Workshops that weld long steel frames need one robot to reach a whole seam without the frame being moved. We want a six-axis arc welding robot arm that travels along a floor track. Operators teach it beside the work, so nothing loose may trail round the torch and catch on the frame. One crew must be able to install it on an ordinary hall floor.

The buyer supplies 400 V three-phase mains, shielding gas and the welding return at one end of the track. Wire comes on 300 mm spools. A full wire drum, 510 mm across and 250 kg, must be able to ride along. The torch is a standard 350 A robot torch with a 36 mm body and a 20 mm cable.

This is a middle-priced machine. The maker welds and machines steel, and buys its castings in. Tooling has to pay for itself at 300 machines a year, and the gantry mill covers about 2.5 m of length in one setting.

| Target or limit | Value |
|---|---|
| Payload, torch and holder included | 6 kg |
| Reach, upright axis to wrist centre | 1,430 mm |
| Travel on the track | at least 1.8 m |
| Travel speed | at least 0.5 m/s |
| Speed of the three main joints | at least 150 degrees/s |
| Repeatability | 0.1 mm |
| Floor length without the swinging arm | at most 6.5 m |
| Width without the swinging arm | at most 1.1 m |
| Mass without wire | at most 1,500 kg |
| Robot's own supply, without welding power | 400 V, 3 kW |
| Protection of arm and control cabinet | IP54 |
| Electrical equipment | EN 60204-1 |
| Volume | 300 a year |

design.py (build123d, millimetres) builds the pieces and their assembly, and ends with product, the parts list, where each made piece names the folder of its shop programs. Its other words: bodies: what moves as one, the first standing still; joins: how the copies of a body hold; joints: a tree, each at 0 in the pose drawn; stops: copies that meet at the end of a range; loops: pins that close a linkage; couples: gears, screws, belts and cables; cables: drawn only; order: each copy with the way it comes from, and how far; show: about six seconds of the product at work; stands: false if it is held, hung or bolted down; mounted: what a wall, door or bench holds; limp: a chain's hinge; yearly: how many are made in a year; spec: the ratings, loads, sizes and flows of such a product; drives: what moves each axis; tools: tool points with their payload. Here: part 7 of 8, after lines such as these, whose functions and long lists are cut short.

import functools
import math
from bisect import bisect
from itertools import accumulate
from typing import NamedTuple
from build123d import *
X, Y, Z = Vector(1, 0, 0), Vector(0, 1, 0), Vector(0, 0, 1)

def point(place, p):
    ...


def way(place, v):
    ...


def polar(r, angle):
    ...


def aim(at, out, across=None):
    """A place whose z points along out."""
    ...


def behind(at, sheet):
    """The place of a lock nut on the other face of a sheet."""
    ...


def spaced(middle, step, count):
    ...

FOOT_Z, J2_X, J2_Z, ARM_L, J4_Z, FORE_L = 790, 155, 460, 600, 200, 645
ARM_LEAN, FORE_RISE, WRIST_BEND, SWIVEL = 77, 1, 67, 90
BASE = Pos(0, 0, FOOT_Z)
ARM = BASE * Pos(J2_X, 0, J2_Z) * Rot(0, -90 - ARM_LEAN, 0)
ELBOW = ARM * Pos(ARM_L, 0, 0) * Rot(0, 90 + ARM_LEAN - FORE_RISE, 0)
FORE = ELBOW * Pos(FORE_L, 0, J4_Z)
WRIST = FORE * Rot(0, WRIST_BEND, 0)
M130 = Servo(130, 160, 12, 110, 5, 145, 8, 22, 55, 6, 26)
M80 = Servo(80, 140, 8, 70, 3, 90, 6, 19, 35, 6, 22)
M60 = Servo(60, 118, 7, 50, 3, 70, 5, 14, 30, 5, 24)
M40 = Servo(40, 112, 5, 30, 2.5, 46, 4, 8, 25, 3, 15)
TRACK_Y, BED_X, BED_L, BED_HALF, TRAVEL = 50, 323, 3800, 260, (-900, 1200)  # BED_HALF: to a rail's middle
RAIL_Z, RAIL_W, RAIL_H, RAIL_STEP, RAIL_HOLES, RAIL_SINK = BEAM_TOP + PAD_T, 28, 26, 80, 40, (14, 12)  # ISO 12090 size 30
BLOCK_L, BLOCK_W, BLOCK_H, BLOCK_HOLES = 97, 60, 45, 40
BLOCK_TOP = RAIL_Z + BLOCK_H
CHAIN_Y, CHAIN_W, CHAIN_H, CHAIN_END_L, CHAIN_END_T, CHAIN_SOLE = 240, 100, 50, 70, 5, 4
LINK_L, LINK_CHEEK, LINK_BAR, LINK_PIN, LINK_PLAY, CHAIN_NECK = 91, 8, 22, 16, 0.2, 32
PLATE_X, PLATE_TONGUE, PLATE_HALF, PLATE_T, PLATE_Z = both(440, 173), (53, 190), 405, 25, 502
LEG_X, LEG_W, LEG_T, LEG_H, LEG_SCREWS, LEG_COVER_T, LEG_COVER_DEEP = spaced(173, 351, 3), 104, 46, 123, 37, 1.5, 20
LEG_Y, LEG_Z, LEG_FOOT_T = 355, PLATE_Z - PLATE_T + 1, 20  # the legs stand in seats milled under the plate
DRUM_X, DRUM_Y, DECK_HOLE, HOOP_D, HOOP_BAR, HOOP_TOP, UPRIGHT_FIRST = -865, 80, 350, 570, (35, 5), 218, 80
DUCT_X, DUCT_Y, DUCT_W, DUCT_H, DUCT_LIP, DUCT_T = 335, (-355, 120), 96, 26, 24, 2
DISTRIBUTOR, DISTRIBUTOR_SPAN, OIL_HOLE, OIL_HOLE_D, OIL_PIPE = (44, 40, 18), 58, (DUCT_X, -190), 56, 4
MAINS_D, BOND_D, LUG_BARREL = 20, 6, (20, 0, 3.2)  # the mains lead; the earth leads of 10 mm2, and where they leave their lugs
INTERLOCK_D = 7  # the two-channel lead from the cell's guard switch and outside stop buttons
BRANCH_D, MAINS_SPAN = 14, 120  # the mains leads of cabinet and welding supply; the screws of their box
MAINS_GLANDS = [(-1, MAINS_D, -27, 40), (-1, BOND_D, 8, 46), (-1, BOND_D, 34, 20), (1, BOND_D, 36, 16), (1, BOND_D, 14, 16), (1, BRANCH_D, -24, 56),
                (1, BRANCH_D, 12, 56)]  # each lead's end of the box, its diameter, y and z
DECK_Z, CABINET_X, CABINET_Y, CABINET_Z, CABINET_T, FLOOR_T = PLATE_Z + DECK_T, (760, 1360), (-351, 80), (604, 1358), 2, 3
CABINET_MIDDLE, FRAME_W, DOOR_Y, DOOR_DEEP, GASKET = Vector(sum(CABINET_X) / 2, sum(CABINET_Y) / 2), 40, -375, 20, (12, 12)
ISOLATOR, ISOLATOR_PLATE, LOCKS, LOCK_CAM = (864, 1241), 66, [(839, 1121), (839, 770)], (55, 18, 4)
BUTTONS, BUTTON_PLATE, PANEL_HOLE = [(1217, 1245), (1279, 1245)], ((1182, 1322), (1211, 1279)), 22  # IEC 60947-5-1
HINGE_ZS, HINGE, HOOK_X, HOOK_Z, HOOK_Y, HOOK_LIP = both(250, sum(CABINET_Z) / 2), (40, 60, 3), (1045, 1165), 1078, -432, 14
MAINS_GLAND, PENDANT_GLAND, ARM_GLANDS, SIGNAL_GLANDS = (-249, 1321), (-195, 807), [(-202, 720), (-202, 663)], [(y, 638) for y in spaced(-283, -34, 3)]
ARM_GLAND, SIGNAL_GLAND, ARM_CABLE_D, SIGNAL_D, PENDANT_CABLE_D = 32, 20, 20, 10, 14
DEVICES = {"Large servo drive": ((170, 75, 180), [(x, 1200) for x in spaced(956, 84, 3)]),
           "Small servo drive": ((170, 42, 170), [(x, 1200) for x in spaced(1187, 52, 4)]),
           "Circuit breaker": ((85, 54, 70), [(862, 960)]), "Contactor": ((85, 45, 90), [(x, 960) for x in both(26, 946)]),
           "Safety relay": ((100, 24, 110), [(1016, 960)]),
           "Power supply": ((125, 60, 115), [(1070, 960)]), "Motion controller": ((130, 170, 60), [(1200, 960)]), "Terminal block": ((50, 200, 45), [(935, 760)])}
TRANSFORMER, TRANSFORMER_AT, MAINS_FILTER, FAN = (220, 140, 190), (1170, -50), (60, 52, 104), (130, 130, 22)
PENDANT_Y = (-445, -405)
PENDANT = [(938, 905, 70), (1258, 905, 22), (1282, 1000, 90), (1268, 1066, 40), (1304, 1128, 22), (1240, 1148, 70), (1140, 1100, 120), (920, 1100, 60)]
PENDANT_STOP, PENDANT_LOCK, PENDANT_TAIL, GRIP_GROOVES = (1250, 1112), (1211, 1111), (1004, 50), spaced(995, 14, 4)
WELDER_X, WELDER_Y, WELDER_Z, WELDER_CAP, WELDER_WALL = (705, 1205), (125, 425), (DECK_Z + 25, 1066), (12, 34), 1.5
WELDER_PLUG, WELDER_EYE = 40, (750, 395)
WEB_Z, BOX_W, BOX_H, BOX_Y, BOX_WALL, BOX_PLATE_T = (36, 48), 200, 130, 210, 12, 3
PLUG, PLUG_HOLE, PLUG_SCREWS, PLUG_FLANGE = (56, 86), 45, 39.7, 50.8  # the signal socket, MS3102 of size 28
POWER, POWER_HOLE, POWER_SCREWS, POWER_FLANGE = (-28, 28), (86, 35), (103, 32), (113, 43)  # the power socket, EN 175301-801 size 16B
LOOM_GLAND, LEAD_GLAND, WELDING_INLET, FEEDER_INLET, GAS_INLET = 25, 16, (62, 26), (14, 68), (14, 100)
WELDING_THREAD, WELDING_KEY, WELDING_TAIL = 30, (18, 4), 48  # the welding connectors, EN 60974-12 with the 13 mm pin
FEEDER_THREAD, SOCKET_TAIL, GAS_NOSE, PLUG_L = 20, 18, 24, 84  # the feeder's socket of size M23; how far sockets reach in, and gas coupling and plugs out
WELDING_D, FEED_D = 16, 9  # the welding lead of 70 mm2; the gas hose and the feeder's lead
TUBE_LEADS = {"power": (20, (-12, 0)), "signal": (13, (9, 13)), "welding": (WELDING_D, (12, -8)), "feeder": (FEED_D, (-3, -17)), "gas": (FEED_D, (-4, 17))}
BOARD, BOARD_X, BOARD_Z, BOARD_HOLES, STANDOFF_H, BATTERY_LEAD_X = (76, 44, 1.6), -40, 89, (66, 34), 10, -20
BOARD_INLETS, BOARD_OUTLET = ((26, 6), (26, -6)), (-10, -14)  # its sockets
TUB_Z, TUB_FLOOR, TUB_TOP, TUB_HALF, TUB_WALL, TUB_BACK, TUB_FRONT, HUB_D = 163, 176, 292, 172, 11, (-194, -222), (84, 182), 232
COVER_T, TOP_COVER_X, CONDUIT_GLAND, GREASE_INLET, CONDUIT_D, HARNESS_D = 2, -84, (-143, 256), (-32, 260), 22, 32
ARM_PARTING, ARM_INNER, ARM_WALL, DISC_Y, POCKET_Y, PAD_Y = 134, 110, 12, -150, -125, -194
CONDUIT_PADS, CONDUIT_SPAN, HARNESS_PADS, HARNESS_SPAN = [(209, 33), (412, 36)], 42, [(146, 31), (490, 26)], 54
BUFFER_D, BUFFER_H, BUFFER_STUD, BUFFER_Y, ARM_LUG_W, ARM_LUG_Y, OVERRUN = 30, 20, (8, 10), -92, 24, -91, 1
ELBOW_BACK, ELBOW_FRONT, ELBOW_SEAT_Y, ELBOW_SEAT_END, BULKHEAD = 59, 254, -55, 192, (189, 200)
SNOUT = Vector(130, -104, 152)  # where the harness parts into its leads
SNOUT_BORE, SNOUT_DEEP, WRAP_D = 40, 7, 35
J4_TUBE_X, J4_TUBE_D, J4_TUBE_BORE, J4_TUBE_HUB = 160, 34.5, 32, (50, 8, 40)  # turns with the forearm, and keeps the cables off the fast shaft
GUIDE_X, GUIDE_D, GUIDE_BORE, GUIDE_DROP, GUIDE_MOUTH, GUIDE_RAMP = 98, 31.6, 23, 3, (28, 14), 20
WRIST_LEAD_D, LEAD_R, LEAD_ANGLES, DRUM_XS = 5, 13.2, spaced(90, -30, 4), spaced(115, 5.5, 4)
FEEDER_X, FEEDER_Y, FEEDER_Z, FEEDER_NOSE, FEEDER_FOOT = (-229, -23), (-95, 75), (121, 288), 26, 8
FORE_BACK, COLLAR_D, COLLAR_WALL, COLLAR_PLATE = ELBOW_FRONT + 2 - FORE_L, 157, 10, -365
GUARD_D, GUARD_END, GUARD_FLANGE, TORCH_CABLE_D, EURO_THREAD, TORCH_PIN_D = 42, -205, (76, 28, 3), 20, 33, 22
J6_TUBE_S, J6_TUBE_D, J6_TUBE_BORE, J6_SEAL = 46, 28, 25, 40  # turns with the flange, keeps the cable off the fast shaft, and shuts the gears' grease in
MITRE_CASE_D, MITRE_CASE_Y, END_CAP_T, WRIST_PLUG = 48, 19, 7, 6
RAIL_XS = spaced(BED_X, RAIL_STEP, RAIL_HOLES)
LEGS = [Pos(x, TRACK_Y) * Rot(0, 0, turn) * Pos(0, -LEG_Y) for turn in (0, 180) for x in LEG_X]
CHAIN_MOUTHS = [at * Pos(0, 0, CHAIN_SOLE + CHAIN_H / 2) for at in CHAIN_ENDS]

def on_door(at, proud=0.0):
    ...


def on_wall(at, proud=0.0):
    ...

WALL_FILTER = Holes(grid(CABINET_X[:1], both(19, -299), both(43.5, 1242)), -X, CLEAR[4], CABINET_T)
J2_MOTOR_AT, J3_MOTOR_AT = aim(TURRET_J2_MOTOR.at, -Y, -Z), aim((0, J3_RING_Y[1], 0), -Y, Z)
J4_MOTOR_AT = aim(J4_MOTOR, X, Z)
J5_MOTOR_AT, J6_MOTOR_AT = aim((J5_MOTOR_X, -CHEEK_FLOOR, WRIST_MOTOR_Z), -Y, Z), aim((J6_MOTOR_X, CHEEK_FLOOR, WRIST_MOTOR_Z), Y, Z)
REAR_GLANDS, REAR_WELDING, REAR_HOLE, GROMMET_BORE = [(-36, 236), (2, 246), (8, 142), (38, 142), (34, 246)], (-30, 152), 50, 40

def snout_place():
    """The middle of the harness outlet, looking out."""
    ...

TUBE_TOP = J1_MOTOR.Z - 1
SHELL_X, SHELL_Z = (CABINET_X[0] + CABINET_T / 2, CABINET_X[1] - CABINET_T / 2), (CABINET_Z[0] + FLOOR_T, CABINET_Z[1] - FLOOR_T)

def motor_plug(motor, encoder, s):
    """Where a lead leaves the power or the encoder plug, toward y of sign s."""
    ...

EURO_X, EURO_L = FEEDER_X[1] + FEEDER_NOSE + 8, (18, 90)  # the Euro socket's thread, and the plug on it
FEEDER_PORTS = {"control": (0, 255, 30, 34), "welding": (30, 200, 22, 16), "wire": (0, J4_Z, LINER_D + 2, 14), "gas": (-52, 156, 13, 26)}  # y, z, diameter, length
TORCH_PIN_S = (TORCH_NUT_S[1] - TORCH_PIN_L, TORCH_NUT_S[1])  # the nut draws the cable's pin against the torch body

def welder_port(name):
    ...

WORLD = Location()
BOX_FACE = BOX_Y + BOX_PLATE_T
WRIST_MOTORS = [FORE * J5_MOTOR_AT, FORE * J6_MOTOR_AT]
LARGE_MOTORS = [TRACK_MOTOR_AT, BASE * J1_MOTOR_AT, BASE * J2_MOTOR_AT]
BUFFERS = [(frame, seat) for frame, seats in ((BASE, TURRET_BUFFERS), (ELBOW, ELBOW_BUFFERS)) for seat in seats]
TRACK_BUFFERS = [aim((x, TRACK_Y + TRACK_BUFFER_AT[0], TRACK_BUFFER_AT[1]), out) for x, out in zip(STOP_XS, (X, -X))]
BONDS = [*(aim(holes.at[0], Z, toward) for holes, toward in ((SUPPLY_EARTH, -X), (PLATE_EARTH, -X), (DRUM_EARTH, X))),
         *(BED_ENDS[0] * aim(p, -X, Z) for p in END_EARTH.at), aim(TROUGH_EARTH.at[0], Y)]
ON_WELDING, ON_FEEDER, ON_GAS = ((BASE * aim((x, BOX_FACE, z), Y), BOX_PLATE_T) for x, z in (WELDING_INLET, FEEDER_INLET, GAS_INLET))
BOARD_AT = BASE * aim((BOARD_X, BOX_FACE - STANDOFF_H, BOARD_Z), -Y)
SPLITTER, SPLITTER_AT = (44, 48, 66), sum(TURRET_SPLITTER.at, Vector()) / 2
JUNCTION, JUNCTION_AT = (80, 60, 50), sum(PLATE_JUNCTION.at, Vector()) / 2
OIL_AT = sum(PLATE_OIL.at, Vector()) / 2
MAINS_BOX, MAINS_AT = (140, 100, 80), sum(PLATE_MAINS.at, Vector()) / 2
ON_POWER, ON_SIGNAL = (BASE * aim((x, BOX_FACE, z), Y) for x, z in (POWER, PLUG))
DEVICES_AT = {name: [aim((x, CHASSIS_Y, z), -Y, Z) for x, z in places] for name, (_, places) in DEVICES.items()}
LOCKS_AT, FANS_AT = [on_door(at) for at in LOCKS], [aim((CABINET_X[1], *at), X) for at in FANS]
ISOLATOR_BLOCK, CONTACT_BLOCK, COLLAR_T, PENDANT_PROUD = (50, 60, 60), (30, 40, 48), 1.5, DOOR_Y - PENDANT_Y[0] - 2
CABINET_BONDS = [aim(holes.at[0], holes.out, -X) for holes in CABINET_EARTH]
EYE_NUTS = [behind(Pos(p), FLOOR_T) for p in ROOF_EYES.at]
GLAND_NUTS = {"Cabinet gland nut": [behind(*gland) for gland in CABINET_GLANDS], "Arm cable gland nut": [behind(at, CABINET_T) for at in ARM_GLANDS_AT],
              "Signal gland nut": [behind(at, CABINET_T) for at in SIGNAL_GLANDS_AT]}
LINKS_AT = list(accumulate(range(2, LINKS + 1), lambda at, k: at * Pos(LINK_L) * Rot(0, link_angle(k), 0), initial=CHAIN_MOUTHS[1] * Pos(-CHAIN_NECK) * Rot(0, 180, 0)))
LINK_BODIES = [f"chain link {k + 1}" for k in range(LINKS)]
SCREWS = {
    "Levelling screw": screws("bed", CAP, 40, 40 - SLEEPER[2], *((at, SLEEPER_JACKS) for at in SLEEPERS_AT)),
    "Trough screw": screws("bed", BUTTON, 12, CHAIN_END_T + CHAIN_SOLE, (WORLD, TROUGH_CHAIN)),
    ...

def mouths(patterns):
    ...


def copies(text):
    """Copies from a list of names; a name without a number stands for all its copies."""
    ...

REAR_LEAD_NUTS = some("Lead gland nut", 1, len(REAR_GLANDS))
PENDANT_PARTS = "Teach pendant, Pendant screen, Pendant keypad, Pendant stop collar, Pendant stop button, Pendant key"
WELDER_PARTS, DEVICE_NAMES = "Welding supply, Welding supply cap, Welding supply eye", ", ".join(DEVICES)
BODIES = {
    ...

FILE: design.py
    "elbow": "Elbow housing, J3 reducer case, J3 motor, Elbow cover, Harness bush, Elbow rear plate, Grommet, J4 reducer ring, J4 motor plate, J4 motor, J4 belt, "
             "Feeder bracket, Wire feeder, Feeder latch, Gas fitting, Buffer-3, Buffer-4, J3 case seal, J3 motor seal, Torch cable plug, Welding gland, "
             "Conduit gland nut-2, "
             f"Feeder washer, Lead gland, {REAR_LEAD_NUTS}",
    "J3 rotor": "J3 rotor, J3 input gear",
    "J4 generator": "J4 wave generator, J4 pulley",
    "J4 rotor": "J4 rotor, J4 motor pulley",
    "forearm": "Forearm, J4 reducer output, J4 cable tube, J4 cable guide, Near forearm cover, Far forearm cover, Forearm lid, Cable guard, Wrist motor plate, "
               "Wrist motor, J5 belt, J6 belt, J5 reducer ring, Trunnion bearing outer",
    "J5 generator": "J5 wave generator, Wrist pulley-2",
    "J5 rotor": "Wrist rotor-1, Wrist pulley-1",
    "J6 rotor": "Wrist rotor-2, Wrist pulley-3",
    "wrist": "Wrist body, J5 reducer output, Mitre case cap, Bell mouth, J6 lip seal, Trunnion, Input lip seal, Trunnion bearing inner, Input bearing outer, "
             "Pinion bearing outer, J6 reducer ring, Wrist cap",
    "J6 input": "J6 input shaft, Input bearing inner, Mitre gear-2, Wrist pulley-4",
    "J6 pinion": "J6 pinion shaft, Pinion bearing inner, Bearing spacer, Mitre gear-1",
    "J6 generator": "J6 wave generator, J6 wheel",
    "flange": "J6 reducer output, Tool flange, J6 cable tube, Flange seal, Flange dowel, Holder dowel, Holder diamond pin, Torch dowel, Torch cable pin, "
              "Torch adapter, Torch holder, Torch clamp, Torch cable nut, Torch body, Collision sensor, Sensor boot, Torch neck, Nozzle insulator, Gas nozzle, "
              "Contact tip",
}


def joined(how, *pairs):
    return [[a, b, how] for first, second in pairs for a in copies(first) for b in copies(second)]


def hinge(name, on, moves, at, limits=None, **more):
    return {"name": name, "type": "hinge", "on": on, "moves": moves, "at": list(at.position), "axis": list(way(at, Z)), **({"range": limits} if limits else {}),
            **more}


def spindle(name, on, at):
    return hinge(name, on, name, at)


def couple(follows, drive, between, **how):
    return {"follows": follows, "drive": drive, "between": copies(between), **how}


def drive(joint, by, rated, peak, speed, **more):
    return {"joint": joint, "by": copies(by), "rated": rated, "peak": peak, "speed": speed, "brake": True, **more}


def put(names, frame=WORLD, direction=Z, travel=150):
    return {"put": copies(names), "from": list(way(frame, direction)), "travel": travel}


def tighten(*names, only=slice(None)):
    """Steps for screws: one for each direction that they come from."""
    steps = {}
    for name in names:
        for copy, at in list(zip(copies(name), SCREWS[name][4]))[only]:
            key = name, *(round(v, 4) for v in way(at, Z))
            steps.setdefault(key, {"put": [], "from": list(way(at, Z)), "travel": SCREWS[name][3] + 5})["put"].append(copy)
    return list(steps.values())


def from_above(name, places):
    """Steps for pieces that are lowered into the bed and then go in sideways."""
    return [{"put": [copy], "path": [list(way(at, Z * 25)), [0, 0, 400]]} for copy, at in zip(copies(name), places)]


def by_the_door(name, places, clear=70):
    """Steps for pieces that come in through the cabinet's open front, and start so far from their places."""
    doorway = Vector(CABINET_MIDDLE.X, CABINET_Y[0] + 100, sum(CABINET_Z) / 2)
    starts = [point(at, Z * clear) for at in places]
    return [{"put": [copy], "path": [list(p - at.position), [0, doorway.Y - p.Y, 0], [doorway.X - p.X, 0, doorway.Z - p.Z], [0, -400, 0]]}
            for copy, at, p in zip(copies(name), places, starts)]


def slip_in(name, places, lift):
    """Steps for pieces under an overhang, which come in from the side and then down."""
    return [{"put": [copy], "path": [[0, 0, lift], list(Vector(at.position.X, at.position.Y).normalized() * 250)]} for copy, at in zip(copies(name), places)]


def one_by_one(name, direction):
    return [put(copy, direction=direction, travel=30) for copy in copies(name)]


def group(name, *steps):
    return {"group": name, "steps": [s for step in steps for s in (step if isinstance(step, list) else [step])]}


def wound(name):  # a closed belt, slipped over its pulleys while the motor's plate is loose
    return {"put": copies(name), "in_place": "wound"}


def sealed(name, parts, direction):
    """A reducer that gets the O-ring of its spigot, and goes in from direction."""
    return [group(f"{name} reducer", put(parts), put(f"{name} case seal", direction=-direction, travel=40)), put(f"@{name} reducer", direction=direction)]


def screw_in(k):
    """The step for a buffer, which is screwed in by hand."""
    at = mouths(BUFFERS)[k]
    return {"put": [f"Buffer-{k + 1}"], "path": [list(way(at, Z) * (BUFFER_STUD[1] + 1)), [0, -60, 0]]}

def bond(k):
    """The steps for the lug and the lock washer of an earth stud."""
    return [put(copy, BONDS[k], Z, 10) for copy in (f"Bonding lug-{k + 1}", f"Earth lock washer-{k + 2}")]


def deck_group(name, ribs, k):
    return group(name, put(name), put(ribs, direction=-Z), put(f"Thrust lug-{k + 1}, Thrust lug-{k + 2}", direction=-Z),
                 [put("Drum hoop-1"), put("Drum upright"), put("Drum hoop-2")] * (k == 0))


def wrist_drive(name, k):
    at = WRIST_MOTORS[k]
    return [group(f"{name} drive", put(f"Wrist motor-{k + 1}, Wrist rotor-{k + 1}"), put(f"Wrist motor plate-{k + 1}", at, Z, 40),
                  tighten("Wrist motor screw", only=slice(2 * k, 2 * k + 2)),
                  put(f"Wrist pulley-{2 * k + 1}", at, Z, 30), tighten(f"{name} rotor set screw with thread lock")), put(f"@{name} drive", at, Z, 120)]


CABINET_STEPS = [
    put("Cabinet skid"), put(WELDER_PARTS), *tighten("Skid screw"),
    group("cabinet", put("Cabinet floor"), put("Cabinet shell"), put("Cabinet roof"), put("Cabinet frame", direction=-Y),
          put("Eye bolt", travel=30), by_the_door("Eye bolt nut", EYE_NUTS),
          group("mounting plate", put("Mounting plate"), put(DEVICE_NAMES, direction=-Y), tighten("Device screw"), put("Cabinet earth lug-1", direction=-Y),
                tighten("Cabinet earth screw", only=slice(1))), put("@mounting plate", direction=-Y, travel=500),
          {"put": ["Mains filter-1"], "path": [[80, 0, 0], [0, -200, 0]]}, put("Gland plate, Pendant gland plate", direction=-X), tighten("Wall screw"),
          put("Cabinet gland, Arm cable gland, Signal gland", direction=-X, travel=20), *(by_the_door(*nuts) for nuts in GLAND_NUTS.items()),
          {"put": ["Transformer-1"], "path": [[0, 0, 60], [0, -450, 0]]}, by_the_door("Transformer screw", SCREWS["Transformer screw"][4], 220),
          {"put": ["Cabinet earth lug-3"], "path": [[0, 0, 60], [0, -450, 0]]}, {"put": ["Cabinet earth screw-3"], "path": [[0, 0, 60], [0, -450, 0]]},
          put("Air filter, Air outlet, Cabinet fan", direction=X, travel=40), tighten("Fan screw")),
    put("@cabinet"), *by_the_door("Cabinet screw", SCREWS["Cabinet screw"][4], 40),
    group("door", put("Cabinet door"), put("Door gasket", direction=Y), put("Button plate, Pendant hook", direction=-Y), tighten("Door screw"),
          put("Stop collar", direction=-Y), put("Door lock, Start button, Stop button", direction=-Y), put("Isolator plate, Isolator handle", direction=-Y),
          put("Door lock nut, Isolator, Contact block, Cabinet earth lug-2", direction=Y), put("Lock cam", direction=Y), tighten("Cam screw"),
          tighten("Cabinet earth screw", only=slice(1, 2))),
    {"put": ["@door"], "path": [[20, 0, 0], [0, -150, 0]]}, put("Door hinge", direction=X), *tighten("Hinge screw"),
    {"put": copies(PENDANT_PARTS), "path": [[0, 0, HOOK_LIP + 1], [0, -100, 0]]}]
ORDER = group(
    "all", put("Sleeper"), put("Side beam"), put("Cross wall, Cross tie", travel=300), put("Rack beam"),
    put("Rail pad"), put("Rack pad"), put("Bed end-1", direction=-X), put("Bed end-2", direction=X),
    put("Bed apron-1", direction=-Y), put("Bed apron-2", direction=Y), tighten("Levelling screw"),
    bond(3), bond(4), tighten("Bed earth screw", only=slice(2)),
    group("trough", put("Trough stand"), put("Chain trough")), put("@trough", direction=-X),
    bond(5), tighten("Bed earth screw", only=slice(2, 3)), put("Trough earth nut", direction=-Y, travel=15),
    put("Rail", travel=200), tighten("Rail screw"), put("Rack"), tighten("Rack screw"),
    from_above("Track buffer", TRACK_BUFFERS),
    *({"put": [f"Rail block-{k + 1}", f"Rail block-{k + 4}"], "path": [[RAIL_XS[-1] + 2 * RAIL_STEP - x, 0, 0], [0, 0, 200]]} for k, x in enumerate(LEG_X)),
    put("Cover bearer", travel=260), from_above("Bearer screw", SCREWS["Bearer screw"][4]), put("Bed plate"), tighten("Bed plate screw"),
    *([group(f"leg {k}", put(f"Carriage leg-{k}"), put(f"Leg foot-{k}", direction=-Z), tighten("Leg foot screw", only=slice(2 * k - 2, 2 * k))), put(f"@leg {k}")]
      for k in range(1, len(LEGS) + 1)),
    tighten("Block screw"), put("Leg cover"), tighten("Leg cover screw"), put("Bed cover"), tighten("Bed cover screw"),
    group("carriage plate", put("Carriage plate"), put("Stop dog", direction=-Z), put("Jack block")), put("@carriage plate"), tighten("Leg screw", "Spare screw"),
    put("Dowel-1, Dowel-2", travel=20),
    group("pedestal", put("Pedestal foot"), put("Pedestal column"), put("Foot gusset"), put("Top gusset"), put("Pedestal top"), put("Dowel-3, Dowel-4", travel=20)),
    put("@pedestal"),
    slip_in("Pedestal screw", SCREWS["Pedestal screw"][4], 45),
    deck_group("Drum deck", "Drum deck rib", 0), put("@Drum deck", travel=200), deck_group("Supply deck", "Deck rib", 2), put("@Supply deck", travel=200),
    put("Thrust nut-1, Thrust nut-2", direction=-X, travel=30), put("Thrust nut-3, Thrust nut-4", direction=X, travel=30),
    tighten("Deck screw", "Thrust screw", "Deck spare screw"), bond(0), bond(1), bond(2), tighten("Deck earth screw"),
    group("tow bracket", put("Tow foot"), put("Tow strut"), put("Tow plate")), put("@tow bracket"), put("Tow lock washer", travel=10), tighten("Tow screw"),
    put("Chain end, Fixed chain end", travel=80), tighten("Chain screw", "Trough screw"),
    [{"put": [link], "in_place": "opened"} for link in copies("Chain link")],  # their cheeks spring over the pins
    put("Gearbox plate"), put("Gearbox plate washer", travel=10), put("Jack nut", direction=-Y, travel=10), tighten("Gearbox plate screw", "Jack screw"),
    group("track drive", put("Track gearbox, Gearbox output, Gearbox input"), put("Track pinion", direction=-Z, travel=40),
          put("Pinion washer", direction=-Z, travel=10), tighten("Pinion screw with thread lock")), put("@track drive"), tighten("Gearbox screw"),
    put("Large motor-1, Large rotor-1"), tighten("Track motor screw"),
    put("Oil distributor, Junction box, Mains box"), tighten("Box screw"), put("Cable duct"), tighten("Duct screw"), put("Lubricator bracket"), tighten("Bracket screw"),
    put("Lubricator, Oil tank, Filler cap", travel=260), tighten("Lubricator screw"),
    group("swivel", put("Turret"),
          group("J1 reducer", put("J1 reducer case, J1 reducer carrier, J1 centre gear"), put("J1 case seal", travel=40),
                group("J1 wheel", put("J1 wheel"), put("J1 lip seal", direction=-Z, travel=20)), put("@J1 wheel", travel=20),
                tighten("J1 wheel screw with thread lock"), put("J1 bearing inner, J1 bearing outer", travel=20)),
          put("@J1 reducer", direction=-Z, travel=80), tighten("J1 case screw"),
          group("base", put("Base"), put("Stop pin"), put("Stop sleeve", travel=20), put("Earth lug", direction=Y, travel=80),
                put("Earth lock washer-1", direction=Y, travel=80), tighten("Earth screw")), put("@base", direction=-Z), tighten("J1 carrier screw")),
    put("@swivel"), slip_in("Foot washer", SCREWS["Foot screw"][4], 10), slip_in("Foot screw", SCREWS["Foot screw"][4], 45),
    group("connector panel", put("Connector plate"), put("Standoff", direction=Y, travel=20),
          put("Socket, Power socket, Welding connector-1, Feeder socket, Gas coupling, Encoder battery", direction=Y, travel=60),
          tighten("Socket screw", "Power socket screw"),
          put("Welding connector nut-1, Feeder socket nut, Lead gland nut-6, Battery board", direction=-Y, travel=60), tighten("Board screw", "Battery screw")),
    put("@connector panel", direction=Y, travel=60), tighten("Connector plate screw"),
    put("Cable tube seal", travel=20), put("Cable tube", travel=400), tighten("Cable tube screw"), put("Tube grommet", travel=30),
    put("Grease fitting", travel=20), tighten("J1 drain plug"),
    put("Large motor seal-1", travel=20),
    group("J1 drive", put("Large motor-2, Large rotor-2"), put("J1 pinion", direction=-Z, travel=60), tighten("J1 pinion set screw with thread lock")),
    put("@J1 drive", travel=200), tighten("J1 motor screw"),
    put("Harness splitter"), tighten("Splitter screw"),
    sealed("J2", "J2 reducer case, J2 reducer carrier, J2 input gear", -Y), tighten("J2 case screw"), put("Large motor seal-2", direction=Y, travel=20),
    put("Large motor-3, Large rotor-3", direction=Y), tighten("J2 motor screw"),
    screw_in(0), screw_in(1), tighten("J2 vent plug"),
    group("side cover", put("Turret side cover"), put("Conduit gland, Grease inlet", direction=-Y, travel=20),
          put("Conduit gland nut-1, Grease inlet nut", direction=Y, travel=20)),
    put("@side cover", direction=-Y, travel=30), tighten("Side cover screw"), put("Conduit clip", direction=-Y, travel=30), tighten("Clip screw"),
    put("Turret top cover", travel=30), tighten("Top cover screw"),
    put("Spool bracket", direction=Y), tighten("Spool bracket screw"), put("Spool spindle, Spool cover", direction=Y), tighten("Spindle screw"),
    put("J2 face seal", direction=-Y, travel=10), put("Lower arm", direction=-Y), one_by_one("J2 output washer", -Y), tighten("J2 output screw"),
    put("Conduit clamp, Harness clamp", direction=-Y, travel=80),
    tighten("Conduit clamp screw", "Harness clamp screw"),
    group("upper arm", put("Elbow housing"), sealed("J3", "J3 reducer case, J3 reducer carrier, J3 input gear", -Y), tighten("J3 case screw"),
          put("J3 motor seal", direction=Y, travel=20),
          put("J3 motor, J3 rotor", direction=Y), tighten("J3 motor screw"), screw_in(2), screw_in(3), tighten("J3 vent plug"),
          put("J3 face seal", direction=-Y, travel=10),
          group("forearm", put("Forearm"), put("J4 cable tube", FORE, -X, 40), put("J4 cable guide", FORE, X, 650), put("Cable guard", FORE, X, 500),
                tighten("Guard screw"), put("J4 reducer ring, J4 reducer output, J4 wave generator", FORE, -X, 180), tighten("J4 output screw"),
                put("J4 pulley", FORE, -X, 100), tighten("J4 pulley set screw with thread lock"),
                put("Wrist body", WRIST, X), put("J5 reducer ring, J5 reducer output, J5 wave generator", direction=-Y, travel=50),
                tighten("J5 flange screw", "J5 output screw"),
                {"put": copies("Mitre case cap"), "path": [[0, -2 * END_CAP_T, 0], list(way(WRIST, Z) * 100)]}, put("Bell mouth", WRIST, X, 80),
                put("J6 lip seal", WRIST, X, 70),
                group("trunnion", put("Trunnion"),
                      group("input shaft", put("J6 input shaft"), put("Input bearing inner-2, Input bearing outer-2", direction=-Y, travel=70)),
                      put("@input shaft", direction=Y, travel=70), put("Input bearing inner-1, Input bearing outer-1", direction=-Y, travel=40),
                      put("Input lip seal", direction=Y, travel=30), put("Mitre gear-2", direction=-Y, travel=30),
                      tighten("Input mitre set screw with thread lock"), put("Trunnion bearing inner, Trunnion bearing outer", direction=Y, travel=40)),
                put("@trunnion", direction=Y, travel=50), tighten("Trunnion screw"),
                group("pinion", put("J6 pinion shaft"), put("Pinion bearing inner-2, Pinion bearing outer-2", WRIST, -X, 60),
                      put("Bearing spacer", WRIST, -X, 50),
                      put("Pinion bearing inner-1, Pinion bearing outer-1", WRIST, -X, 40), put("Mitre gear-1", WRIST, -X, 30),
                      tighten("Pinion mitre set screw with thread lock")),
                put("@pinion", WRIST, X, 110),
                group("J6 reducer", put("J6 reducer ring, J6 reducer output, J6 wave generator"), put("J6 wheel", WRIST, -X, 30),
                      tighten("J6 wheel set screw with thread lock")),
                put("@J6 reducer", WRIST, X, 70), tighten("J6 flange screw"), put("Wrist cap", WRIST, X, 30), tighten("Wrist cap screw"),
                put("Flange seal", WRIST, X, 10), group("flange", put("Tool flange"), put("J6 cable tube", WRIST, -X, 20)), put("@flange", WRIST, X, 80),
                tighten("Tool flange screw", "Wrist grease plug"),
                put("Wrist pulley-2", direction=-Y, travel=30), put("Wrist pulley-4", direction=Y, travel=30),
                tighten("J5 generator set screw with thread lock", "J6 input set screw with thread lock"),
                wrist_drive("J5", 0), wrist_drive("J6", 1), wound("J5 belt"), wound("J6 belt"), tighten("Wrist plate screw"),
                put("Near forearm cover", direction=-Y, travel=40), put("Far forearm cover", direction=Y, travel=40), tighten("Forearm cover screw"),
                put("Forearm lid", FORE, Z, 20), tighten("Lid screw")),
          put("@forearm", FORE, X, 170), tighten("J4 ring screw"),
          group("J4 drive", put("J4 motor, J4 rotor"), put("J4 motor plate", ELBOW, X, 50), tighten("J4 motor screw"), put("J4 motor pulley", ELBOW, X, 40),
                tighten("J4 motor set screw with thread lock"), wound("J4 belt")),
          put("@J4 drive", ELBOW, -X, 150), tighten("J4 plate screw"),
          group("rear plate", put("Elbow rear plate"), put("Lead gland, Welding gland, Grommet", ELBOW, -X, 20),
                put(f"{REAR_LEAD_NUTS}, Conduit gland nut-2", ELBOW, X, 20)),
          put("@rear plate", ELBOW, -X, 30), tighten("Rear plate screw"),
          group("elbow cover", put("Elbow cover"), put("Harness bush", ELBOW * snout_place(), Z, 30)), put("@elbow cover", direction=-Y, travel=60),
          tighten("Elbow cover screw")),
    put("@upper arm", direction=Y, travel=100), one_by_one("J3 output washer", -Y), tighten("J3 output screw", "Grease plug"),
    group("feeder", put("Feeder bracket"), put("Wire feeder, Feeder latch", ELBOW, Z, 30), put("Feeder washer", ELBOW, -Z, 10), tighten("Feeder screw"),
          put("Gas fitting-1", ELBOW, -X, 20), put("Gas fitting-2", ELBOW, X, 20), put("Torch cable plug", ELBOW, X, 30)),  # the torch cable is threaded from behind, slim end first
    put("@feeder", ELBOW, -X, 150), tighten("Feeder bracket screw"),
    put("Flange dowel", WRIST, X, 12), put("Torch adapter", WRIST, X, 20), tighten("Adapter screw"), put("Holder dowel, Holder diamond pin", WRIST, -Z, 12),
    put("Torch holder", WRIST, -Z, 30), tighten("Holder screw"), put("Torch dowel", WRIST, Z, 30),
    put("Torch cable nut, Torch body, Collision sensor, Sensor boot, Torch neck, Nozzle insulator, Gas nozzle, Contact tip", WRIST, Z, 80),
    put("Torch clamp", WRIST, Z, 40), tighten("Torch clamp screw"), put("Torch cable pin", WRIST, -X, 230),
    CABINET_STEPS, put("Power plug, Signal plug, Welding plug, Feeder plug", direction=Y, travel=40),
)["steps"]


def on(body, frame, *points):
    """Points of a cable's way on one body; one of six numbers has its direction too."""
    return [(body, point(frame, p[:3]), way(frame, p[3:]) if len(p) > 3 else None) for p in points]


def cable(d, finish, *runs):
    stops = [stop for run in runs for stop in run]
    at = [stops[0][1], *(p for _, p, _ in stops), stops[-1][1]]
    headings = [heading or (at[k + 2] - p).normalized() + (p - at[k]).normalized() for k, (_, p, heading) in enumerate(stops) if 0 < k < len(stops) - 1]
    headings = [stops[0][2] or at[2] - at[1], *headings, stops[-1][2] or at[-2] - at[-3]]
    return {"d": d, "finish": finish, "through": [[body, list(p), list(heading.normalized())] for (body, p, _), heading in zip(stops, headings)]}


def at_plug(body, frame, motor, encoder, s):
    return on(body, frame, (*motor_plug(motor, encoder, s), 0, -s, 0))


def from_snout(x, z):
    """Where a lead leaves the harness, under the elbow cover."""
    return on("elbow", ELBOW, (SNOUT.X + x, SNOUT.Y, SNOUT.Z + z, 0, 1, 0))


def against(body, frame, *places):
    """Points of a cable's way that runs against the z of places."""
    return [(body, (frame * at).position, way(frame * at, -Z)) for at in places]


def wrist_lead(k, encoder):
    """From the snout in a free bight, which gives and takes 50 mm, round the guide's drum and through its groove to a wrist motor."""
    n = 3 - encoder if k else encoder
    x, angle, r = DRUM_XS[n], LEAD_ANGLES[n], (GUIDE_D + WRIST_LEAD_D) / 2 + 0.2
    y, z = polar(LEAD_R, angle)
    wound = [(x, *polar(r, a), 0, *polar(1, a + 90)) for a in range(-135, int(angle) - 70, 30)]
    plug = point((J5_MOTOR_AT, J6_MOTOR_AT)[k], motor_plug(M40, encoder, 1 - 2 * k))
    return cable(WRIST_LEAD_D, "orange rubber" if not encoder else "green rubber", from_snout(-9 + 5 * n, 12),
                 on("elbow", ELBOW, (x, -76, J4_Z, 0, 0, 1), (x, -47, J4_Z + 29, 0, 1, 0), (x, -r, J4_Z, 0, 0, -1)),
                 on("forearm", ELBOW * Pos(0, 0, J4_Z), *wound, (x + 6, *polar(r + 1, angle - 28)), (x + 26, *polar(r - 0.8 * n, angle), 1, *polar(-0.07 * n, angle)),
                    (J4_TUBE_X + 4, y, z, 1, 0, 0)),
                 on("forearm", FORE, (COLLAR_PLATE + 1, y, z, 1, 0, 0), (COLLAR_PLATE + 20, y, z + 20, 0, 0, 1), (COLLAR_PLATE + 10, (y + plug.Y) / 2, 66),
                    (COLLAR_PLATE + 9, plug.Y, plug.Z - 20, 0, 0, 1), (COLLAR_PLATE + 29, plug.Y, plug.Z, 1, 0, 0), (*plug, 1, 0, 0)))


UNDER_PLATE = PLATE_Z - PLATE_T - 5


def oil_pipe(k, *way):
    """From an outlet of the distributor through the carriage plate, and along under it."""
    x = spaced(DUCT_X, 6, 7)[k]
    return cable(OIL_PIPE, "copper", on("carriage", WORLD, (x, OIL_AT.Y + DISTRIBUTOR[1] / 2, PLATE_Z + 10, 0, 1, 0),
                                        (x, OIL_HOLE[1] + 26, UNDER_PLATE, 0, 1, 0), *((*p, UNDER_PLATE) if len(p) == 2 else p for p in way)))


def to_block(x, s, end):
    """The last of an oil pipe's way, down beside a leg and under the cover's skirt to one end of the rail block at x on the near (-1) or far (1) rail."""
    beside, y, low = x + end * (LEG_W / 2 + 8), TRACK_Y + s * (LEG_Y + 8), BLOCK_TOP + LEG_FOOT_T / 2
    return ((beside, y - s * 80, UNDER_PLATE, 0, s, 0), (beside, y - s * 20, UNDER_PLATE, 0, s, 0), (beside, y, UNDER_PLATE - 20, 0, 0, -1),
            (beside, y, low + 18, 0, 0, -1), (beside, y - s * 18, low, 0, -s, 0), (beside + end * 22, y - s * 72, low - 4, 0, -s, -0.4),
            (x + end * BLOCK_L / 2, TRACK_Y + s * BED_HALF, BLOCK_TOP - 8, -end, 0, 0))


def through_j1(lead, finish, inlet, way_in, way_out, tail=SOCKET_TAIL):
    """From its connector's tail under the base's web, up the J1 cable tube, and on in the turret."""
    d, at = TUBE_LEADS[lead]
    return cable(d, finish, on("carriage", BASE, (inlet[0], BOX_FACE - tail, inlet[1], 0, -1, 0), *way_in, (*at, 72, 0, 0, 1)),
                 on("turret", BASE, (*at, TUBE_TOP, 0, 0, 1), *way_out))


def to_rear_plate(gland, across, *inside):
    """From the snout to a gland of the rear plate, and through it."""
    return from_snout(*across) + on("elbow", ELBOW, *inside, (ELBOW_BACK + 5, *gland, -1, 0, 0), (ELBOW_BACK - 24, *gland, -1, 0, 0))


def in_chain(y):
    """The way through the energy chain, y beside its middle, from its fixed end to the tow bracket."""
    return [*on("bed", CHAIN_MOUTHS[1], (CHAIN_END_L, y, 0, -1, 0, 0)), *(on(body, at, (LINK_L / 2, y, 0, 1, 0, 0))[0] for body, at in zip(LINK_BODIES, LINKS_AT)),
            *on("carriage", CHAIN_MOUTHS[0], (CHAIN_END_L, y, 0, 1, 0, 0))]


def from_floor(d, y, *onward, start=()):
    """A lead from the hall's supply, or an earth lead from its start, through the energy chain and on over the carriage."""
    return cable(d, EARTH if start else RUBBER, start, in_chain(y), on("carriage", WORLD, *onward))


def at_mains_box(k, s=1):
    """Where a lead enters (1) or leaves (-1) a gland of the mains box."""
    end, d, y, z = MAINS_GLANDS[k]
    return *(MAINS_AT + Vector(end * (MAINS_BOX[0] / 2 + d + 8), y, z)), -end * s, 0, 0


def at_bond(body, k, s=-1):
    """Where an earth lead enters (-1) or leaves (1) its lug."""
    return on(body, BONDS[k], (*LUG_BARREL, s, 0, 0))


def tie(frame, d, a, b, share):
    """A cable tie round a bundle that runs from a to b."""
    middle, along = Vector(a) + (Vector(b) - Vector(a)) * share, (Vector(b) - Vector(a)).normalized()
    return cable(d + 2, "black plastic", on("elbow", frame, tuple(middle - along * 2), tuple(middle + along * 2)))


SLEEVE, SLEEVE_D = ((-84, -80, 102), (-240, -82, 88)), 30  # under the feeder, inside the plane of the lower arm and outside its lugs
SPLIT_X, SPLIT_Y = SPLITTER_AT.X + SPLITTER[0] / 2, SPLITTER_AT.Y + SPLITTER[1] / 2
RUBBER, EARTH = "black rubber", "#9ab42a rubber"
OPEN_ELBOW = FORE_RISE - ARM_LEAN - 60  # the lower arm reaches down only beside the track, and with the elbow opened

COIL, COIL_HALF, COIL_Z = (345, 190), (105, 175), 545  # the arm's two cables lie in a coil beside the pedestal


def at_welder(name, s=-1):
    """Where a lead enters (-1) or leaves (1) a plug of the welding supply."""
    return *point(welder_port(name), Z * WELDER_PLUG), *way(welder_port(name), Z * s)


def at_base(at):
    return *point(at, Z * PLUG_L), 0, -1, 0


def coiled(z):
    """Three and a quarter turns, from the coil's near side round to the side of the pedestal."""
    return [(COIL[0] + polar(COIL_HALF[0], angle)[0], COIL[1] + polar(COIL_HALF[1], angle)[1], z + k * (ARM_CABLE_D + 1) / 4)
            for k, angle in enumerate(range(-90, -1261, -45))]


def terminal(name, k=0, up=0, across=0):
    """A terminal on the front of a device on the mounting plate."""
    return DEVICES_AT[name][k] * Pos(up, -across, DEVICES[name][0][2])


def wire(d, a, b, *between, finish=RUBBER):
    """A lead in the cabinet, from one terminal to another."""
    return cable(d, finish, on("carriage", a, (0, 0, 0, 0, 0, 1)), on("carriage", WORLD, *between), on("carriage", b, (0, 0, 0, 0, 0, -1)))


def from_cabinet(d, start, gland, *onward, inside=(), finish=RUBBER):
    """A lead from a terminal in the cabinet through a gland in its side."""
    return cable(d, finish, on("carriage", start, (0, 0, 0, 0, 0, 1)), on("carriage", WORLD, *inside),
                 on("carriage", on_wall(gland), (0, 0, -14, 0, 0, 1), (0, 0, 34, 0, 0, 1)), on("carriage", WORLD, *onward))


DRIVES = [(name, k) for name in ("Large servo drive", "Small servo drive") for k in range(len(DEVICES_AT[name]))]
ISOLATOR_POLES = [behind(on_door(ISOLATOR), CABINET_T) * Pos(0, up, ISOLATOR_BLOCK[2]) for up in (-18, 18)]
BUTTON_POLES = [behind(on_door(at), CABINET_T) * Pos(0, 0, CONTACT_BLOCK[2]) for at in BUTTONS]
FILTER_POLES = [aim(sum(WALL_FILTER.at, Vector()) / 4 + Vector(CABINET_T + MAINS_FILTER[0] / 2, MAINS_FILTER[1] / 2, up), Y) for up in (20, -35)]
TRANSFORMER_POLES = [Pos(TRANSFORMER_AT[0] + x, TRANSFORMER_AT[1] - 55, SHELL_Z[0] + TRANSFORMER[2]) for x in (-90, -50, -10)]
CABINET_WIRES = [
    wire(9, ISOLATOR_POLES[1], FILTER_POLES[0], (830, -215, 1242)), wire(9, FILTER_POLES[1], terminal("Circuit breaker", up=30), (800, -170, 1100)),
    wire(9, terminal("Circuit breaker", up=-30), TRANSFORMER_POLES[0], (950, -110, 880)), wire(9, TRANSFORMER_POLES[1], terminal("Contactor", 1, -30), (1040, -130, 915)),
    wire(9, terminal("Contactor", 1, 30), terminal("Contactor", 0, -30), (946, -85, 960)), wire(9, terminal("Contactor", 0, 30), terminal(*DRIVES[0], 30),
                                                            (885, -180, 1100)),
    *(wire(6, terminal(*a, 70), terminal(*b, 45)) for a, b in zip(DRIVES, DRIVES[1:])),
    wire(5, terminal("Motion controller", up=50, across=60), terminal(*DRIVES[-1], 10), (1275, -160, 1110)),
    *(wire(5, terminal(*a, 10), terminal(*b, -15)) for a, b in zip(DRIVES, DRIVES[1:])),
    *(wire(10, terminal(*drive, -60), terminal("Terminal block", up=12, across=x), (terminal(*drive).position.X, -225, 1020), finish="orange rubber")
      for drive, x in zip(DRIVES, spaced(15, 19, len(DRIVES)))),
    wire(5, TRANSFORMER_POLES[2], terminal("Power supply", up=-50), (1125, -120, 890)),
    wire(4, terminal("Power supply", up=50), terminal("Motion controller", up=50, across=-60)),
    wire(4, terminal("Power supply", up=30), terminal("Safety relay", up=40)), wire(4, terminal("Power supply", up=-20), FANS_AT[0] * aim((0, 0, -24), -Z),
                                                            (1200, -165, 880)),
    *(wire(4, terminal("Safety relay", up=-8 + 12 * k), terminal("Contactor", k), (968 + 26 * k, -112 + 32 * k, 956 + 6 * k)) for k in (0, 1)),
    wire(4, terminal("Safety relay", up=-40), terminal("Motion controller", across=-60), (1080, -110, 965)),
    wire(4, terminal("Safety relay", up=-18), terminal(*DRIVES[0], -42), (990, -150, 970), (900, -160, 1090)),  # brakes
    *(wire(4, terminal(*a, -30), terminal(*b, -42)) for a, b in zip(DRIVES, DRIVES[1:])),
    wire(5, terminal("Power supply", up=-50, across=-18), terminal("Terminal block", up=-12, across=36), (1010, -85, 820)),  # lubricator
    wire(5, terminal("Safety relay", up=-29), terminal("Terminal block", up=-12, across=18), (985, -100, 840)),  # guard
    *(wire(5, pole, terminal("Safety relay", up=28 - 12 * k), (1300, -280 + 12 * k, 1130), (1160, -270 + 12 * k, 990)) for k, pole in enumerate(BUTTON_POLES)),
    *(wire(4, at * aim(LUG_BARREL, X), terminal("Terminal block", up=-12, across=90 - 12 * k), *between, finish=EARTH)
      for k, (at, between) in enumerate(zip(CABINET_BONDS, ([(1060, -15, 835)], [(1120, -320, 930), (1020, -200, 770)], [(930, -170, 640)])))),
]
HANG_Y = DOOR_Y - 17  # where the pendant's cable hangs in loops from the hook
TO_MAINS_BOX = [(660, -205, 1272), (560, -40, 1080), (418, 250, 811), (260, 310, 745), (190, 308, 640), at_mains_box(5)]
CARRIAGE_LEADS = [
    from_cabinet(BRANCH_D, ISOLATOR_POLES[0], MAINS_GLAND, *TO_MAINS_BOX),
    from_cabinet(4, terminal("Terminal block", up=-12, across=54), MAINS_GLAND, *TO_MAINS_BOX, finish=EARTH,  # that lead's earth core
                 inside=[(960, -110, 745), (790, -70, 850), (785, -90, 1150), (800, -215, 1312)]),
    cable(BRANCH_D, RUBBER, on("carriage", WORLD, at_welder("mains", 1), (560, 310, 920), (400, 400, 760), (250, 385, 620), at_mains_box(6))),
    *(from_cabinet(ARM_CABLE_D, terminal("Terminal block", up=-8, across=-80 + 30 * k), gland, *lead_in, *coiled(COIL_Z + (1 - k) * (ARM_CABLE_D + 1)), *lead_out,
                   at_base(plug))
      for k, (gland, lead_in, lead_out, plug) in enumerate(zip(ARM_GLANDS, ([(640, -150, 670), (520, -102, 590)], [(640, -165, 620), (520, -112, 555)]),
                                                               ([(248, 335, 696), (130, 440, 745), (0, 400, 806)],
                                                            [(212, 285, 706), (200, 362, 770), (130, 400, 860)]), (ON_POWER, ON_SIGNAL)))),
    *(from_cabinet(SIGNAL_D, terminal("Terminal block", up=-12, across=-20 + 16 * k), gland, (670 - 12 * k, -210 - 20 * k, 560), (640 - 12 * k, -90, 532),
                   (640 - 12 * k, 200, 532),
                   (470, 262 - 24 * k, 527), (JUNCTION_AT.X + JUNCTION[0] / 2, JUNCTION_AT.Y + 16 - 32 * k, PLATE_Z + 25, -1, 0, 0)) for k,
                   gland in enumerate(SIGNAL_GLANDS[1:])),
    from_cabinet(SIGNAL_D, terminal("Motion controller", up=-50, across=-40), SIGNAL_GLANDS[0], (692, -200, 570), (680, -60, 520), (625, 110, 590), at_welder("control")),
    from_cabinet(PENDANT_CABLE_D, terminal("Motion controller", up=-30, across=-70), PENDANT_GLAND, (690, -235, 770), (672, -310, 660), (666, -368, 545),
                 (756, -385, 284),
                 (1020, -385, 70), (1332, -400, 274), (1268, -398, 586), (1245, HANG_Y, 876), (1200, HANG_Y + 8, 1060), (1090, HANG_Y + 8, 1100), (980, HANG_Y + 8, 1050),
                 (942, HANG_Y, 864), (972, HANG_Y, 618), (1010, -385, 470), (975, -420, 432), (922, -415, 500), (915, -408, 625), (895, -402, 808),
                 (934, HANG_Y - 5, 965),
                 (975, HANG_Y - 5, 1072), (1060, HANG_Y - 6, 1108), (1180, HANG_Y - 6, 1080), (1182, HANG_Y - 5, 875), (1175, -405, 605), (1097, -405, 288),
                 (1000, -410, 170),
                 (940, -420, 296), (1008, -425, 600), (1020, -425, 750), (PENDANT_TAIL[0], sum(PENDANT_Y) / 2, PENDANT[0][1] - PENDANT_TAIL[1], 0, 0, 1)),
    cable(WELDING_D, "#b5322a rubber", on("carriage", WORLD, at_welder("welding", 1), (WELDER_X[1] + 105, 150, 560), (WELDER_X[1] + 40, 96, 521, -1, 0, 0),
                                          (840, 96, 521, -1, 0, 0),
                                          (735, 100, 670), (660, 140, 860), (561, 170, 971), (471, 170, 967), (444, 180, 857), (462, 260, 730), (330, 400, 730),
                                          (130, 372, 800),
                                          at_base(ON_WELDING[0]))),
    cable(FEED_D, RUBBER, on("carriage", WORLD, at_welder("feeder", 1), (WELDER_X[1] + 140, 190, 580), (WELDER_X[1] + 50, 113, 517, -1, 0, 0), (720, 113, 517, -1, 0, 0),
                             (650, 230, 560), (520, 380, 640), (300, 440, 780), (70, 420, 836), at_base(ON_FEEDER[0]))),
]

# Supply:
#   400 V mains, 40 A: energy chain, mains box, and a lead each to the welding supply and the cabinet. Gas comes the same way, to the base's coupling.
#   In the cabinet, 400 V 8 A: isolator, mains filter, breaker, transformer. Its 220 V, 10 A go through two contactors in series to the seven drives, and to the 24 V supply.
#   24 V, 10 A: motion controller with the pendant, safety relay, fan and brakes. The stop buttons of door and pendant open the safety relay's two channels,
#     which drops both contactors and the brakes and ends the arc; the green button resets it. The controller leads the drives over their bus, and the welding supply.
#     The cell's guard switch and outside stop buttons lie in series with them: energy chain, junction box, the track's signal lead, terminal block.
#   Each drive's motor, brake and encoder cores go to the terminal block, and on in the arm's power and signal cables or in the track's two leads.
#   Protective earth, 10 mm2, from the mains box to a stud each on the supply deck, the carriage plate, the drum deck and the bed, and on from the bed to the trough.
#     The tow bracket is bonded to its deck by toothed washers under its screws.
#     In the cabinet, the mains lead's earth core goes to the terminal block, and from there a lead each to mounting plate, door and floor.
#   The 350 A welding return: energy chain, then straight to the welding supply.
#   220 V servo outputs, peak: track, J1, J2 27 A; J3 14 A; J4 9 A; J5, J6 5 A.
#     Power socket, 16 A a pole (J1 and J2 on two poles a phase: 24 poles), power trunk, splitter, a power lead to each motor.
#   24 V, 4 A for the seven brakes (12 poles), in the same leads. The motors' earth cores and the base's earth lead meet at the socket's earth contact.
#   5 V, 1.5 A and RS-485 for the encoders, 24 V for the collision sensor: signal socket, signal trunk, splitter, an encoder lead to each motor.
#   3.6 V, 0.3 mA for the turn counters: encoder battery, fuse and diode on the battery board, signal socket.
#   The track motor with its encoder and the lubricator (220 V, 0.2 A) are fed through the junction box, where the cabinet's leads plug in.
#   The welding supply plugs into the base: the 350 A welding lead at the welding connector, and on alone in the black conduit;
#     the 24 V 5 A feeder lead at the feeder socket, and on with the gas hose in the grey harness.
#   From the feeder on, the torch cable carries current, gas, wire and the collision sensor's pair.
CABLES = [
    through_j1("power", "orange rubber", POWER, ((-26, 140, 15), (-14, 58, 13, 0.1, -1, 0)),
               ((-60, -14, 232), (-112, -50, 232), (SPLITTER_AT.X, SPLIT_Y, 218, 0, -1, 0))),
    through_j1("signal", "green rubber", PLUG, ((44, 172, 52), (32, 148, 18), (14, 66, 12, -0.2, -1, 0)),
               ((-30, 12, 254), (-100, -32, 254), (SPLITTER_AT.X + 8, SPLIT_Y, 238, 0, -1, 0))),
    through_j1("welding", RUBBER, WELDING_INLET, ((53, 110, 16), (34, 46, 12, -0.3, -1, 0)),
               ((-46, -14, 274, -1, -0.1, 0), (-128, -52, 274), (CONDUIT_GLAND[0], -130, CONDUIT_GLAND[1] + 2), (CONDUIT_GLAND[0], -TUB_HALF + 9, CONDUIT_GLAND[1], 0, -1, 0)),
               WELDING_TAIL),
    through_j1("feeder", RUBBER, FEEDER_INLET, ((8, 176, 36), (2, 140, 12), (-2, 60, 8, 0, -1, 0)),
               ((-40, -44, 214), (-90, -66, 204), (SPLITTER_AT.X + 16, SPLIT_Y, 202, 0, -1, 0))),
    through_j1("gas", "#2f62b8 rubber", GAS_INLET, ((20, 176, 66), (20, 168, 26), (14, 120, 22), (-2, 50, 18, -0.1, -1, 0)),
               ((-50, 22, 222), (-128, -20, 216), (SPLITTER_AT.X - 14, SPLIT_Y, 232, 0, -1, 0))),
    cable(4, "red rubber", on("carriage", BASE, (BATTERY_LEAD_X, BOX_FACE, BOARD_Z, 0, -1, 0), (-4, BOX_Y - 4, BOARD_Z - 4, 1, 0, 0), (2, 194, BOARD_Z - 4, 0, -1, 0)),
          on("carriage", BOARD_AT, (*BOARD_INLETS[0], BOARD[2] + 7, 0, 0, -1))),
    cable(5, "green rubber", on("carriage", BOARD_AT, (*BOARD_OUTLET, BOARD[2] + 7, 0, 0, 1)),
          on("carriage", BASE, (-20, 172, 84), (25, 170, 84), (PLUG[0] - 10, BOX_FACE - SOCKET_TAIL, PLUG[1], 0, 1, 0))),

    *(cable(10 - 3 * e, colour, on("turret", BASE, (SPLITTER_AT.X + 14 - 28 * e, SPLIT_Y, 188 + 10 * e, 0, 1, 0), (-110 - 20 * e, -20, 206 + 20 * e)),
            at_plug("turret", LARGE_MOTORS[1], M130, e, -1))
      for e, colour in enumerate(("orange rubber", "green rubber"))),
    *(cable(10 - 3 * e, RUBBER, on("turret", BASE, (SPLIT_X, SPLITTER_AT.Y + 14, 238 - 12 * e, 1, 0.4, 0), (-62 + 14 * e, -74, 262), (-44 + 16 * e, -14, 318),
                                   (-30 + 14 * e, 30, 372), (50, 84 + 22 * e, 386)),
            at_plug("turret", LARGE_MOTORS[2], M130, e, -1)) for e in (0, 1)),
    cable(HARNESS_D, "#9a9890 fabric", on("turret", BASE, (SPLIT_X, -130, 208, 1, 0, 0), (-20, -141, 230), (40, -146, 260), (98, -149, 286)),
          on("lower arm", BASE, (150, -166, 324), (170, -186, 384), (138, -188, 436), (70, -178, 452)),
          on("lower arm", ARM, (HARNESS_PADS[0][0], -144, HARNESS_PADS[0][1], 1, 0, 0), (300, -148, 42),
             (HARNESS_PADS[1][0], -144, HARNESS_PADS[1][1], 1, 0, 0), (552, -180, 50), (600, -196, 44)),
          on("elbow", ELBOW, (-16, -204, -4, 0.2, 0, 1))),
    cable(WRAP_D, "#9a9890 fabric", on("elbow", ELBOW, (-16, -204, -4, 0.2, 0, 1), (14, -212, 46)),  # with the welding lead; all outside the lower arm's sweep
          against("elbow", ELBOW, *(snout_place() * Pos(0, 0, z) for z in (8, -SNOUT_DEEP - 3))), from_snout(0, 0)),
    cable(CONDUIT_D, RUBBER, on("turret", BASE, (CONDUIT_GLAND[0], -TUB_HALF - 24, CONDUIT_GLAND[1], 0.3, -1, 0.2), (-108, -226, 290), (-64, -204, 308),
                                (-22, -TUB_HALF - COVER_T - 12.4, 308, 1, 0, 0), (39, -200, 292), (101, -222, 287)),
          on("lower arm", BASE, (151, -230, 323), (161, -235, 375), (131, -230, 431), (75, -220, 463)),
          on("lower arm", ARM, *((u, PAD_Y - CONDUIT_D / 2, v, 1, 0, 0) for u, v in CONDUIT_PADS)),
          on("lower arm", BASE, (-295, -216, 510), (-340, -246, 474), (-390, -250, 453), (-434, -242, 471)),  # outside the snout's sweep
          on("elbow", BASE, (-454, -222, 520)), on("elbow", ELBOW, (-20, -204, -4, 0.3, 0.1, 1))),
    # Welding lead, gas hose and feeder lead leave the elbow by its rear plate, and pass under the feeder in a white sleeve
    cable(WELDING_D, RUBBER, to_rear_plate(REAR_WELDING, (-5, -8), (107, -49, 150)),
          on("elbow", ELBOW, (12, -52, 136), (-4, -70, 106), (-36, -77, 93), (*(Vector(SLEEVE[0]) - Z * 5), -1, 0, 0))),
    *(cable(FEED_D, RUBBER, to_rear_plate(REAR_GLANDS[k], across, *inside), on("elbow", ELBOW, *outside))
      for k, across, inside, outside in (
          (0, (-12, 3), [(110, -75, 162), (102, -57, 184), (89, -40, 225)],
           [(3, -57, 234), (-12, -95, 216), (-33, -101, 182), (-60, -100, 126), (-108, -88, 105, -1, 0.3, -0.3)]),
          (4, (4, 1), [(137, -65, 172), (140, -19, 230), (106, 21, 246)],
           [(10, 44, 221), (17, 29, 180), (17, -10, 167), (14, -48, 159), (4, -76, 133), (-41, -85, 109), (*(Vector(SLEEVE[0]) + Z * 8), -1, 0, 0)]))),
    cable(SLEEVE_D, "#e6e4dc fabric", on("elbow", ELBOW, *SLEEVE)),
    *(tie(ELBOW, SLEEVE_D, *SLEEVE, share) for share in (0.02, 0.3, 0.62, 0.95)),
    *(cable(d, RUBBER, on("elbow", ELBOW, SLEEVE[1]), on("elbow", BASE, *points),
            on("elbow", ELBOW, (FEEDER_X[0] - FEEDER_PORTS[port][3], *FEEDER_PORTS[port][:2], 1, 0, 0)))
      for d, port, points in ((2 * FEED_D, "control", ((-716, -70, 628), (-770, -40, 634), (-802, -20, 690), (-804, -6, 756), (-778, 0, 816))),  # in a guard
                              (WELDING_D, "welding", ((-720, -50, 654), (-770, 0, 690), (-752, 28, 760))),
                              (FEED_D, "gas", ((-722, -82, 652), (-762, -66, 690), (-744, -54, 732))))),
    cable(5, RUBBER, to_rear_plate(REAR_GLANDS[1], (-4, 4), (113, -60, 174), (94, -31, 205), (85, -6, 237)),
          on("elbow", ELBOW, (26, 2, 268), (44, 4, 296), (34, -14, 335), (20, -30, 300), (20, -34, 232, 0, 0, -1),
             (FEEDER_X[1] + FEEDER_NOSE, -34, J4_Z + 8, -1, 0, 0))),
    *(cable(8 - 2 * e, RUBBER, to_rear_plate(REAR_GLANDS[2 + e], across, inside), on("elbow", ELBOW, (14, 40 + 24 * e, 108), (37, 72 + 18 * e, 68)),
            at_plug("elbow", ELBOW * J3_MOTOR_AT, M80, e, -1))
      for e, (across, inside) in enumerate((((8, -9), (118, -28, 139)), ((13, -4), (125, -4, 145))))),
    *(cable(6, colour, from_snout(*across), on("elbow", ELBOW, *inside), at_plug("elbow", ELBOW * J4_MOTOR_AT, M60, e, 1))
      for e, (colour, across, inside) in enumerate((("orange rubber", (13, 3), [(148, -69, 177), (150, -21, 224), (123, 21, 235)]),
                                                    ("green rubber", (11, 9), [(137, -68, 185), (132, -21, 230), (114, 9, 236)])))),
    *(wrist_lead(k, e) for k in (0, 1) for e in (0, 1)),
    # The torch cable bows between the cheeks: 292 mm from guard to J6 tube, where a straight wrist needs 257, and a bend of R60 is left at 130 degrees
    cable(TORCH_CABLE_D, RUBBER, on("elbow", ELBOW, (EURO_X + EURO_L[1], 0, J4_Z, 1, 0, 0)),
          on("forearm", ELBOW, (J4_TUBE_X, 0, J4_Z - 2, 1, 0, 0)),
          on("forearm", FORE, (COLLAR_PLATE, 0, -2, 1, 0, 0), (GUARD_END - 6, 0, 0, 1, 0, 0), (-146, 0, 26, 1, 0, 0.8), (-78, 0, 53, 1, 0, 0), (-12, 0, 22)),
          on("wrist", WRIST, (J6_TUBE_S, 0, 0, 1, 0, 0)), on("flange", WRIST, (TORCH_PIN_S[0], 0, 0, 1, 0, 0))),
    # In the energy chain lie mains, the welding return, gas, the guard's lead and the bed's earth lead; all pass behind the wire drum
    from_floor(MAINS_D, -4, (-1242, 280, 769), (DRUM_X, 393, 738), (-300, 303, 712), (-170, 303, 590), at_mains_box(0)),
    from_floor(WELDING_D, 24, (-1320, 310, 764), (-1150, 385, 645), (-830, 385, 592), (-287, 405, 542), (120, 440, 512), (560, 446, 524), (720, 444, 521, 1, 0, 0),
               (WELDER_X[1] + 60, 444, 521, 1, 0, 0), (WELDER_X[1] + 122, 398, 560), at_welder("return")),
    from_floor(FEED_D, -20, (-1242, 263, 772), (DRUM_X, 376, 743), (-245, 283, 712), (-130, 400, 800), (-20, 380, 885),
               (GAS_INLET[0], BOX_FACE + GAS_NOSE, FOOT_Z + GAS_INLET[1], 0, -1, 0)),
    from_floor(INTERLOCK_D, -29, (-1242, 253, 775), (DRUM_X, 366, 747), (-300, 270, 718), (-170, 250, 590), (-40, 245, 508, 1, 0, 0), (220, 245, 508, 1, 0, 0),
               (JUNCTION_AT.X - JUNCTION[0] / 2, JUNCTION_AT.Y - 16, PLATE_Z + 25, 1, 0, 0)),
    *CARRIAGE_LEADS, *CABINET_WIRES,
    # Earth leads: supply deck, carriage plate, drum deck, bed and trough
    *(cable(BOND_D, EARTH, on("carriage", WORLD, at_mains_box(gland, -1), *between), at_bond("carriage", k))
      for k, (gland, between) in enumerate(((4, [(230, 350, 505, 1, 0, 0), (500, 366, 505, 1, 0, 0)]), (3, [(230, 380, 505, 1, 0, 0)]), (2, [(-170, 376, 518)])))),
    from_floor(BOND_D, 11, (-1242, 296, 765), (DRUM_X, 408, 732), (-300, 320, 706), (-160, 336, 590), at_mains_box(1), start=at_bond("bed", 3, 1)),
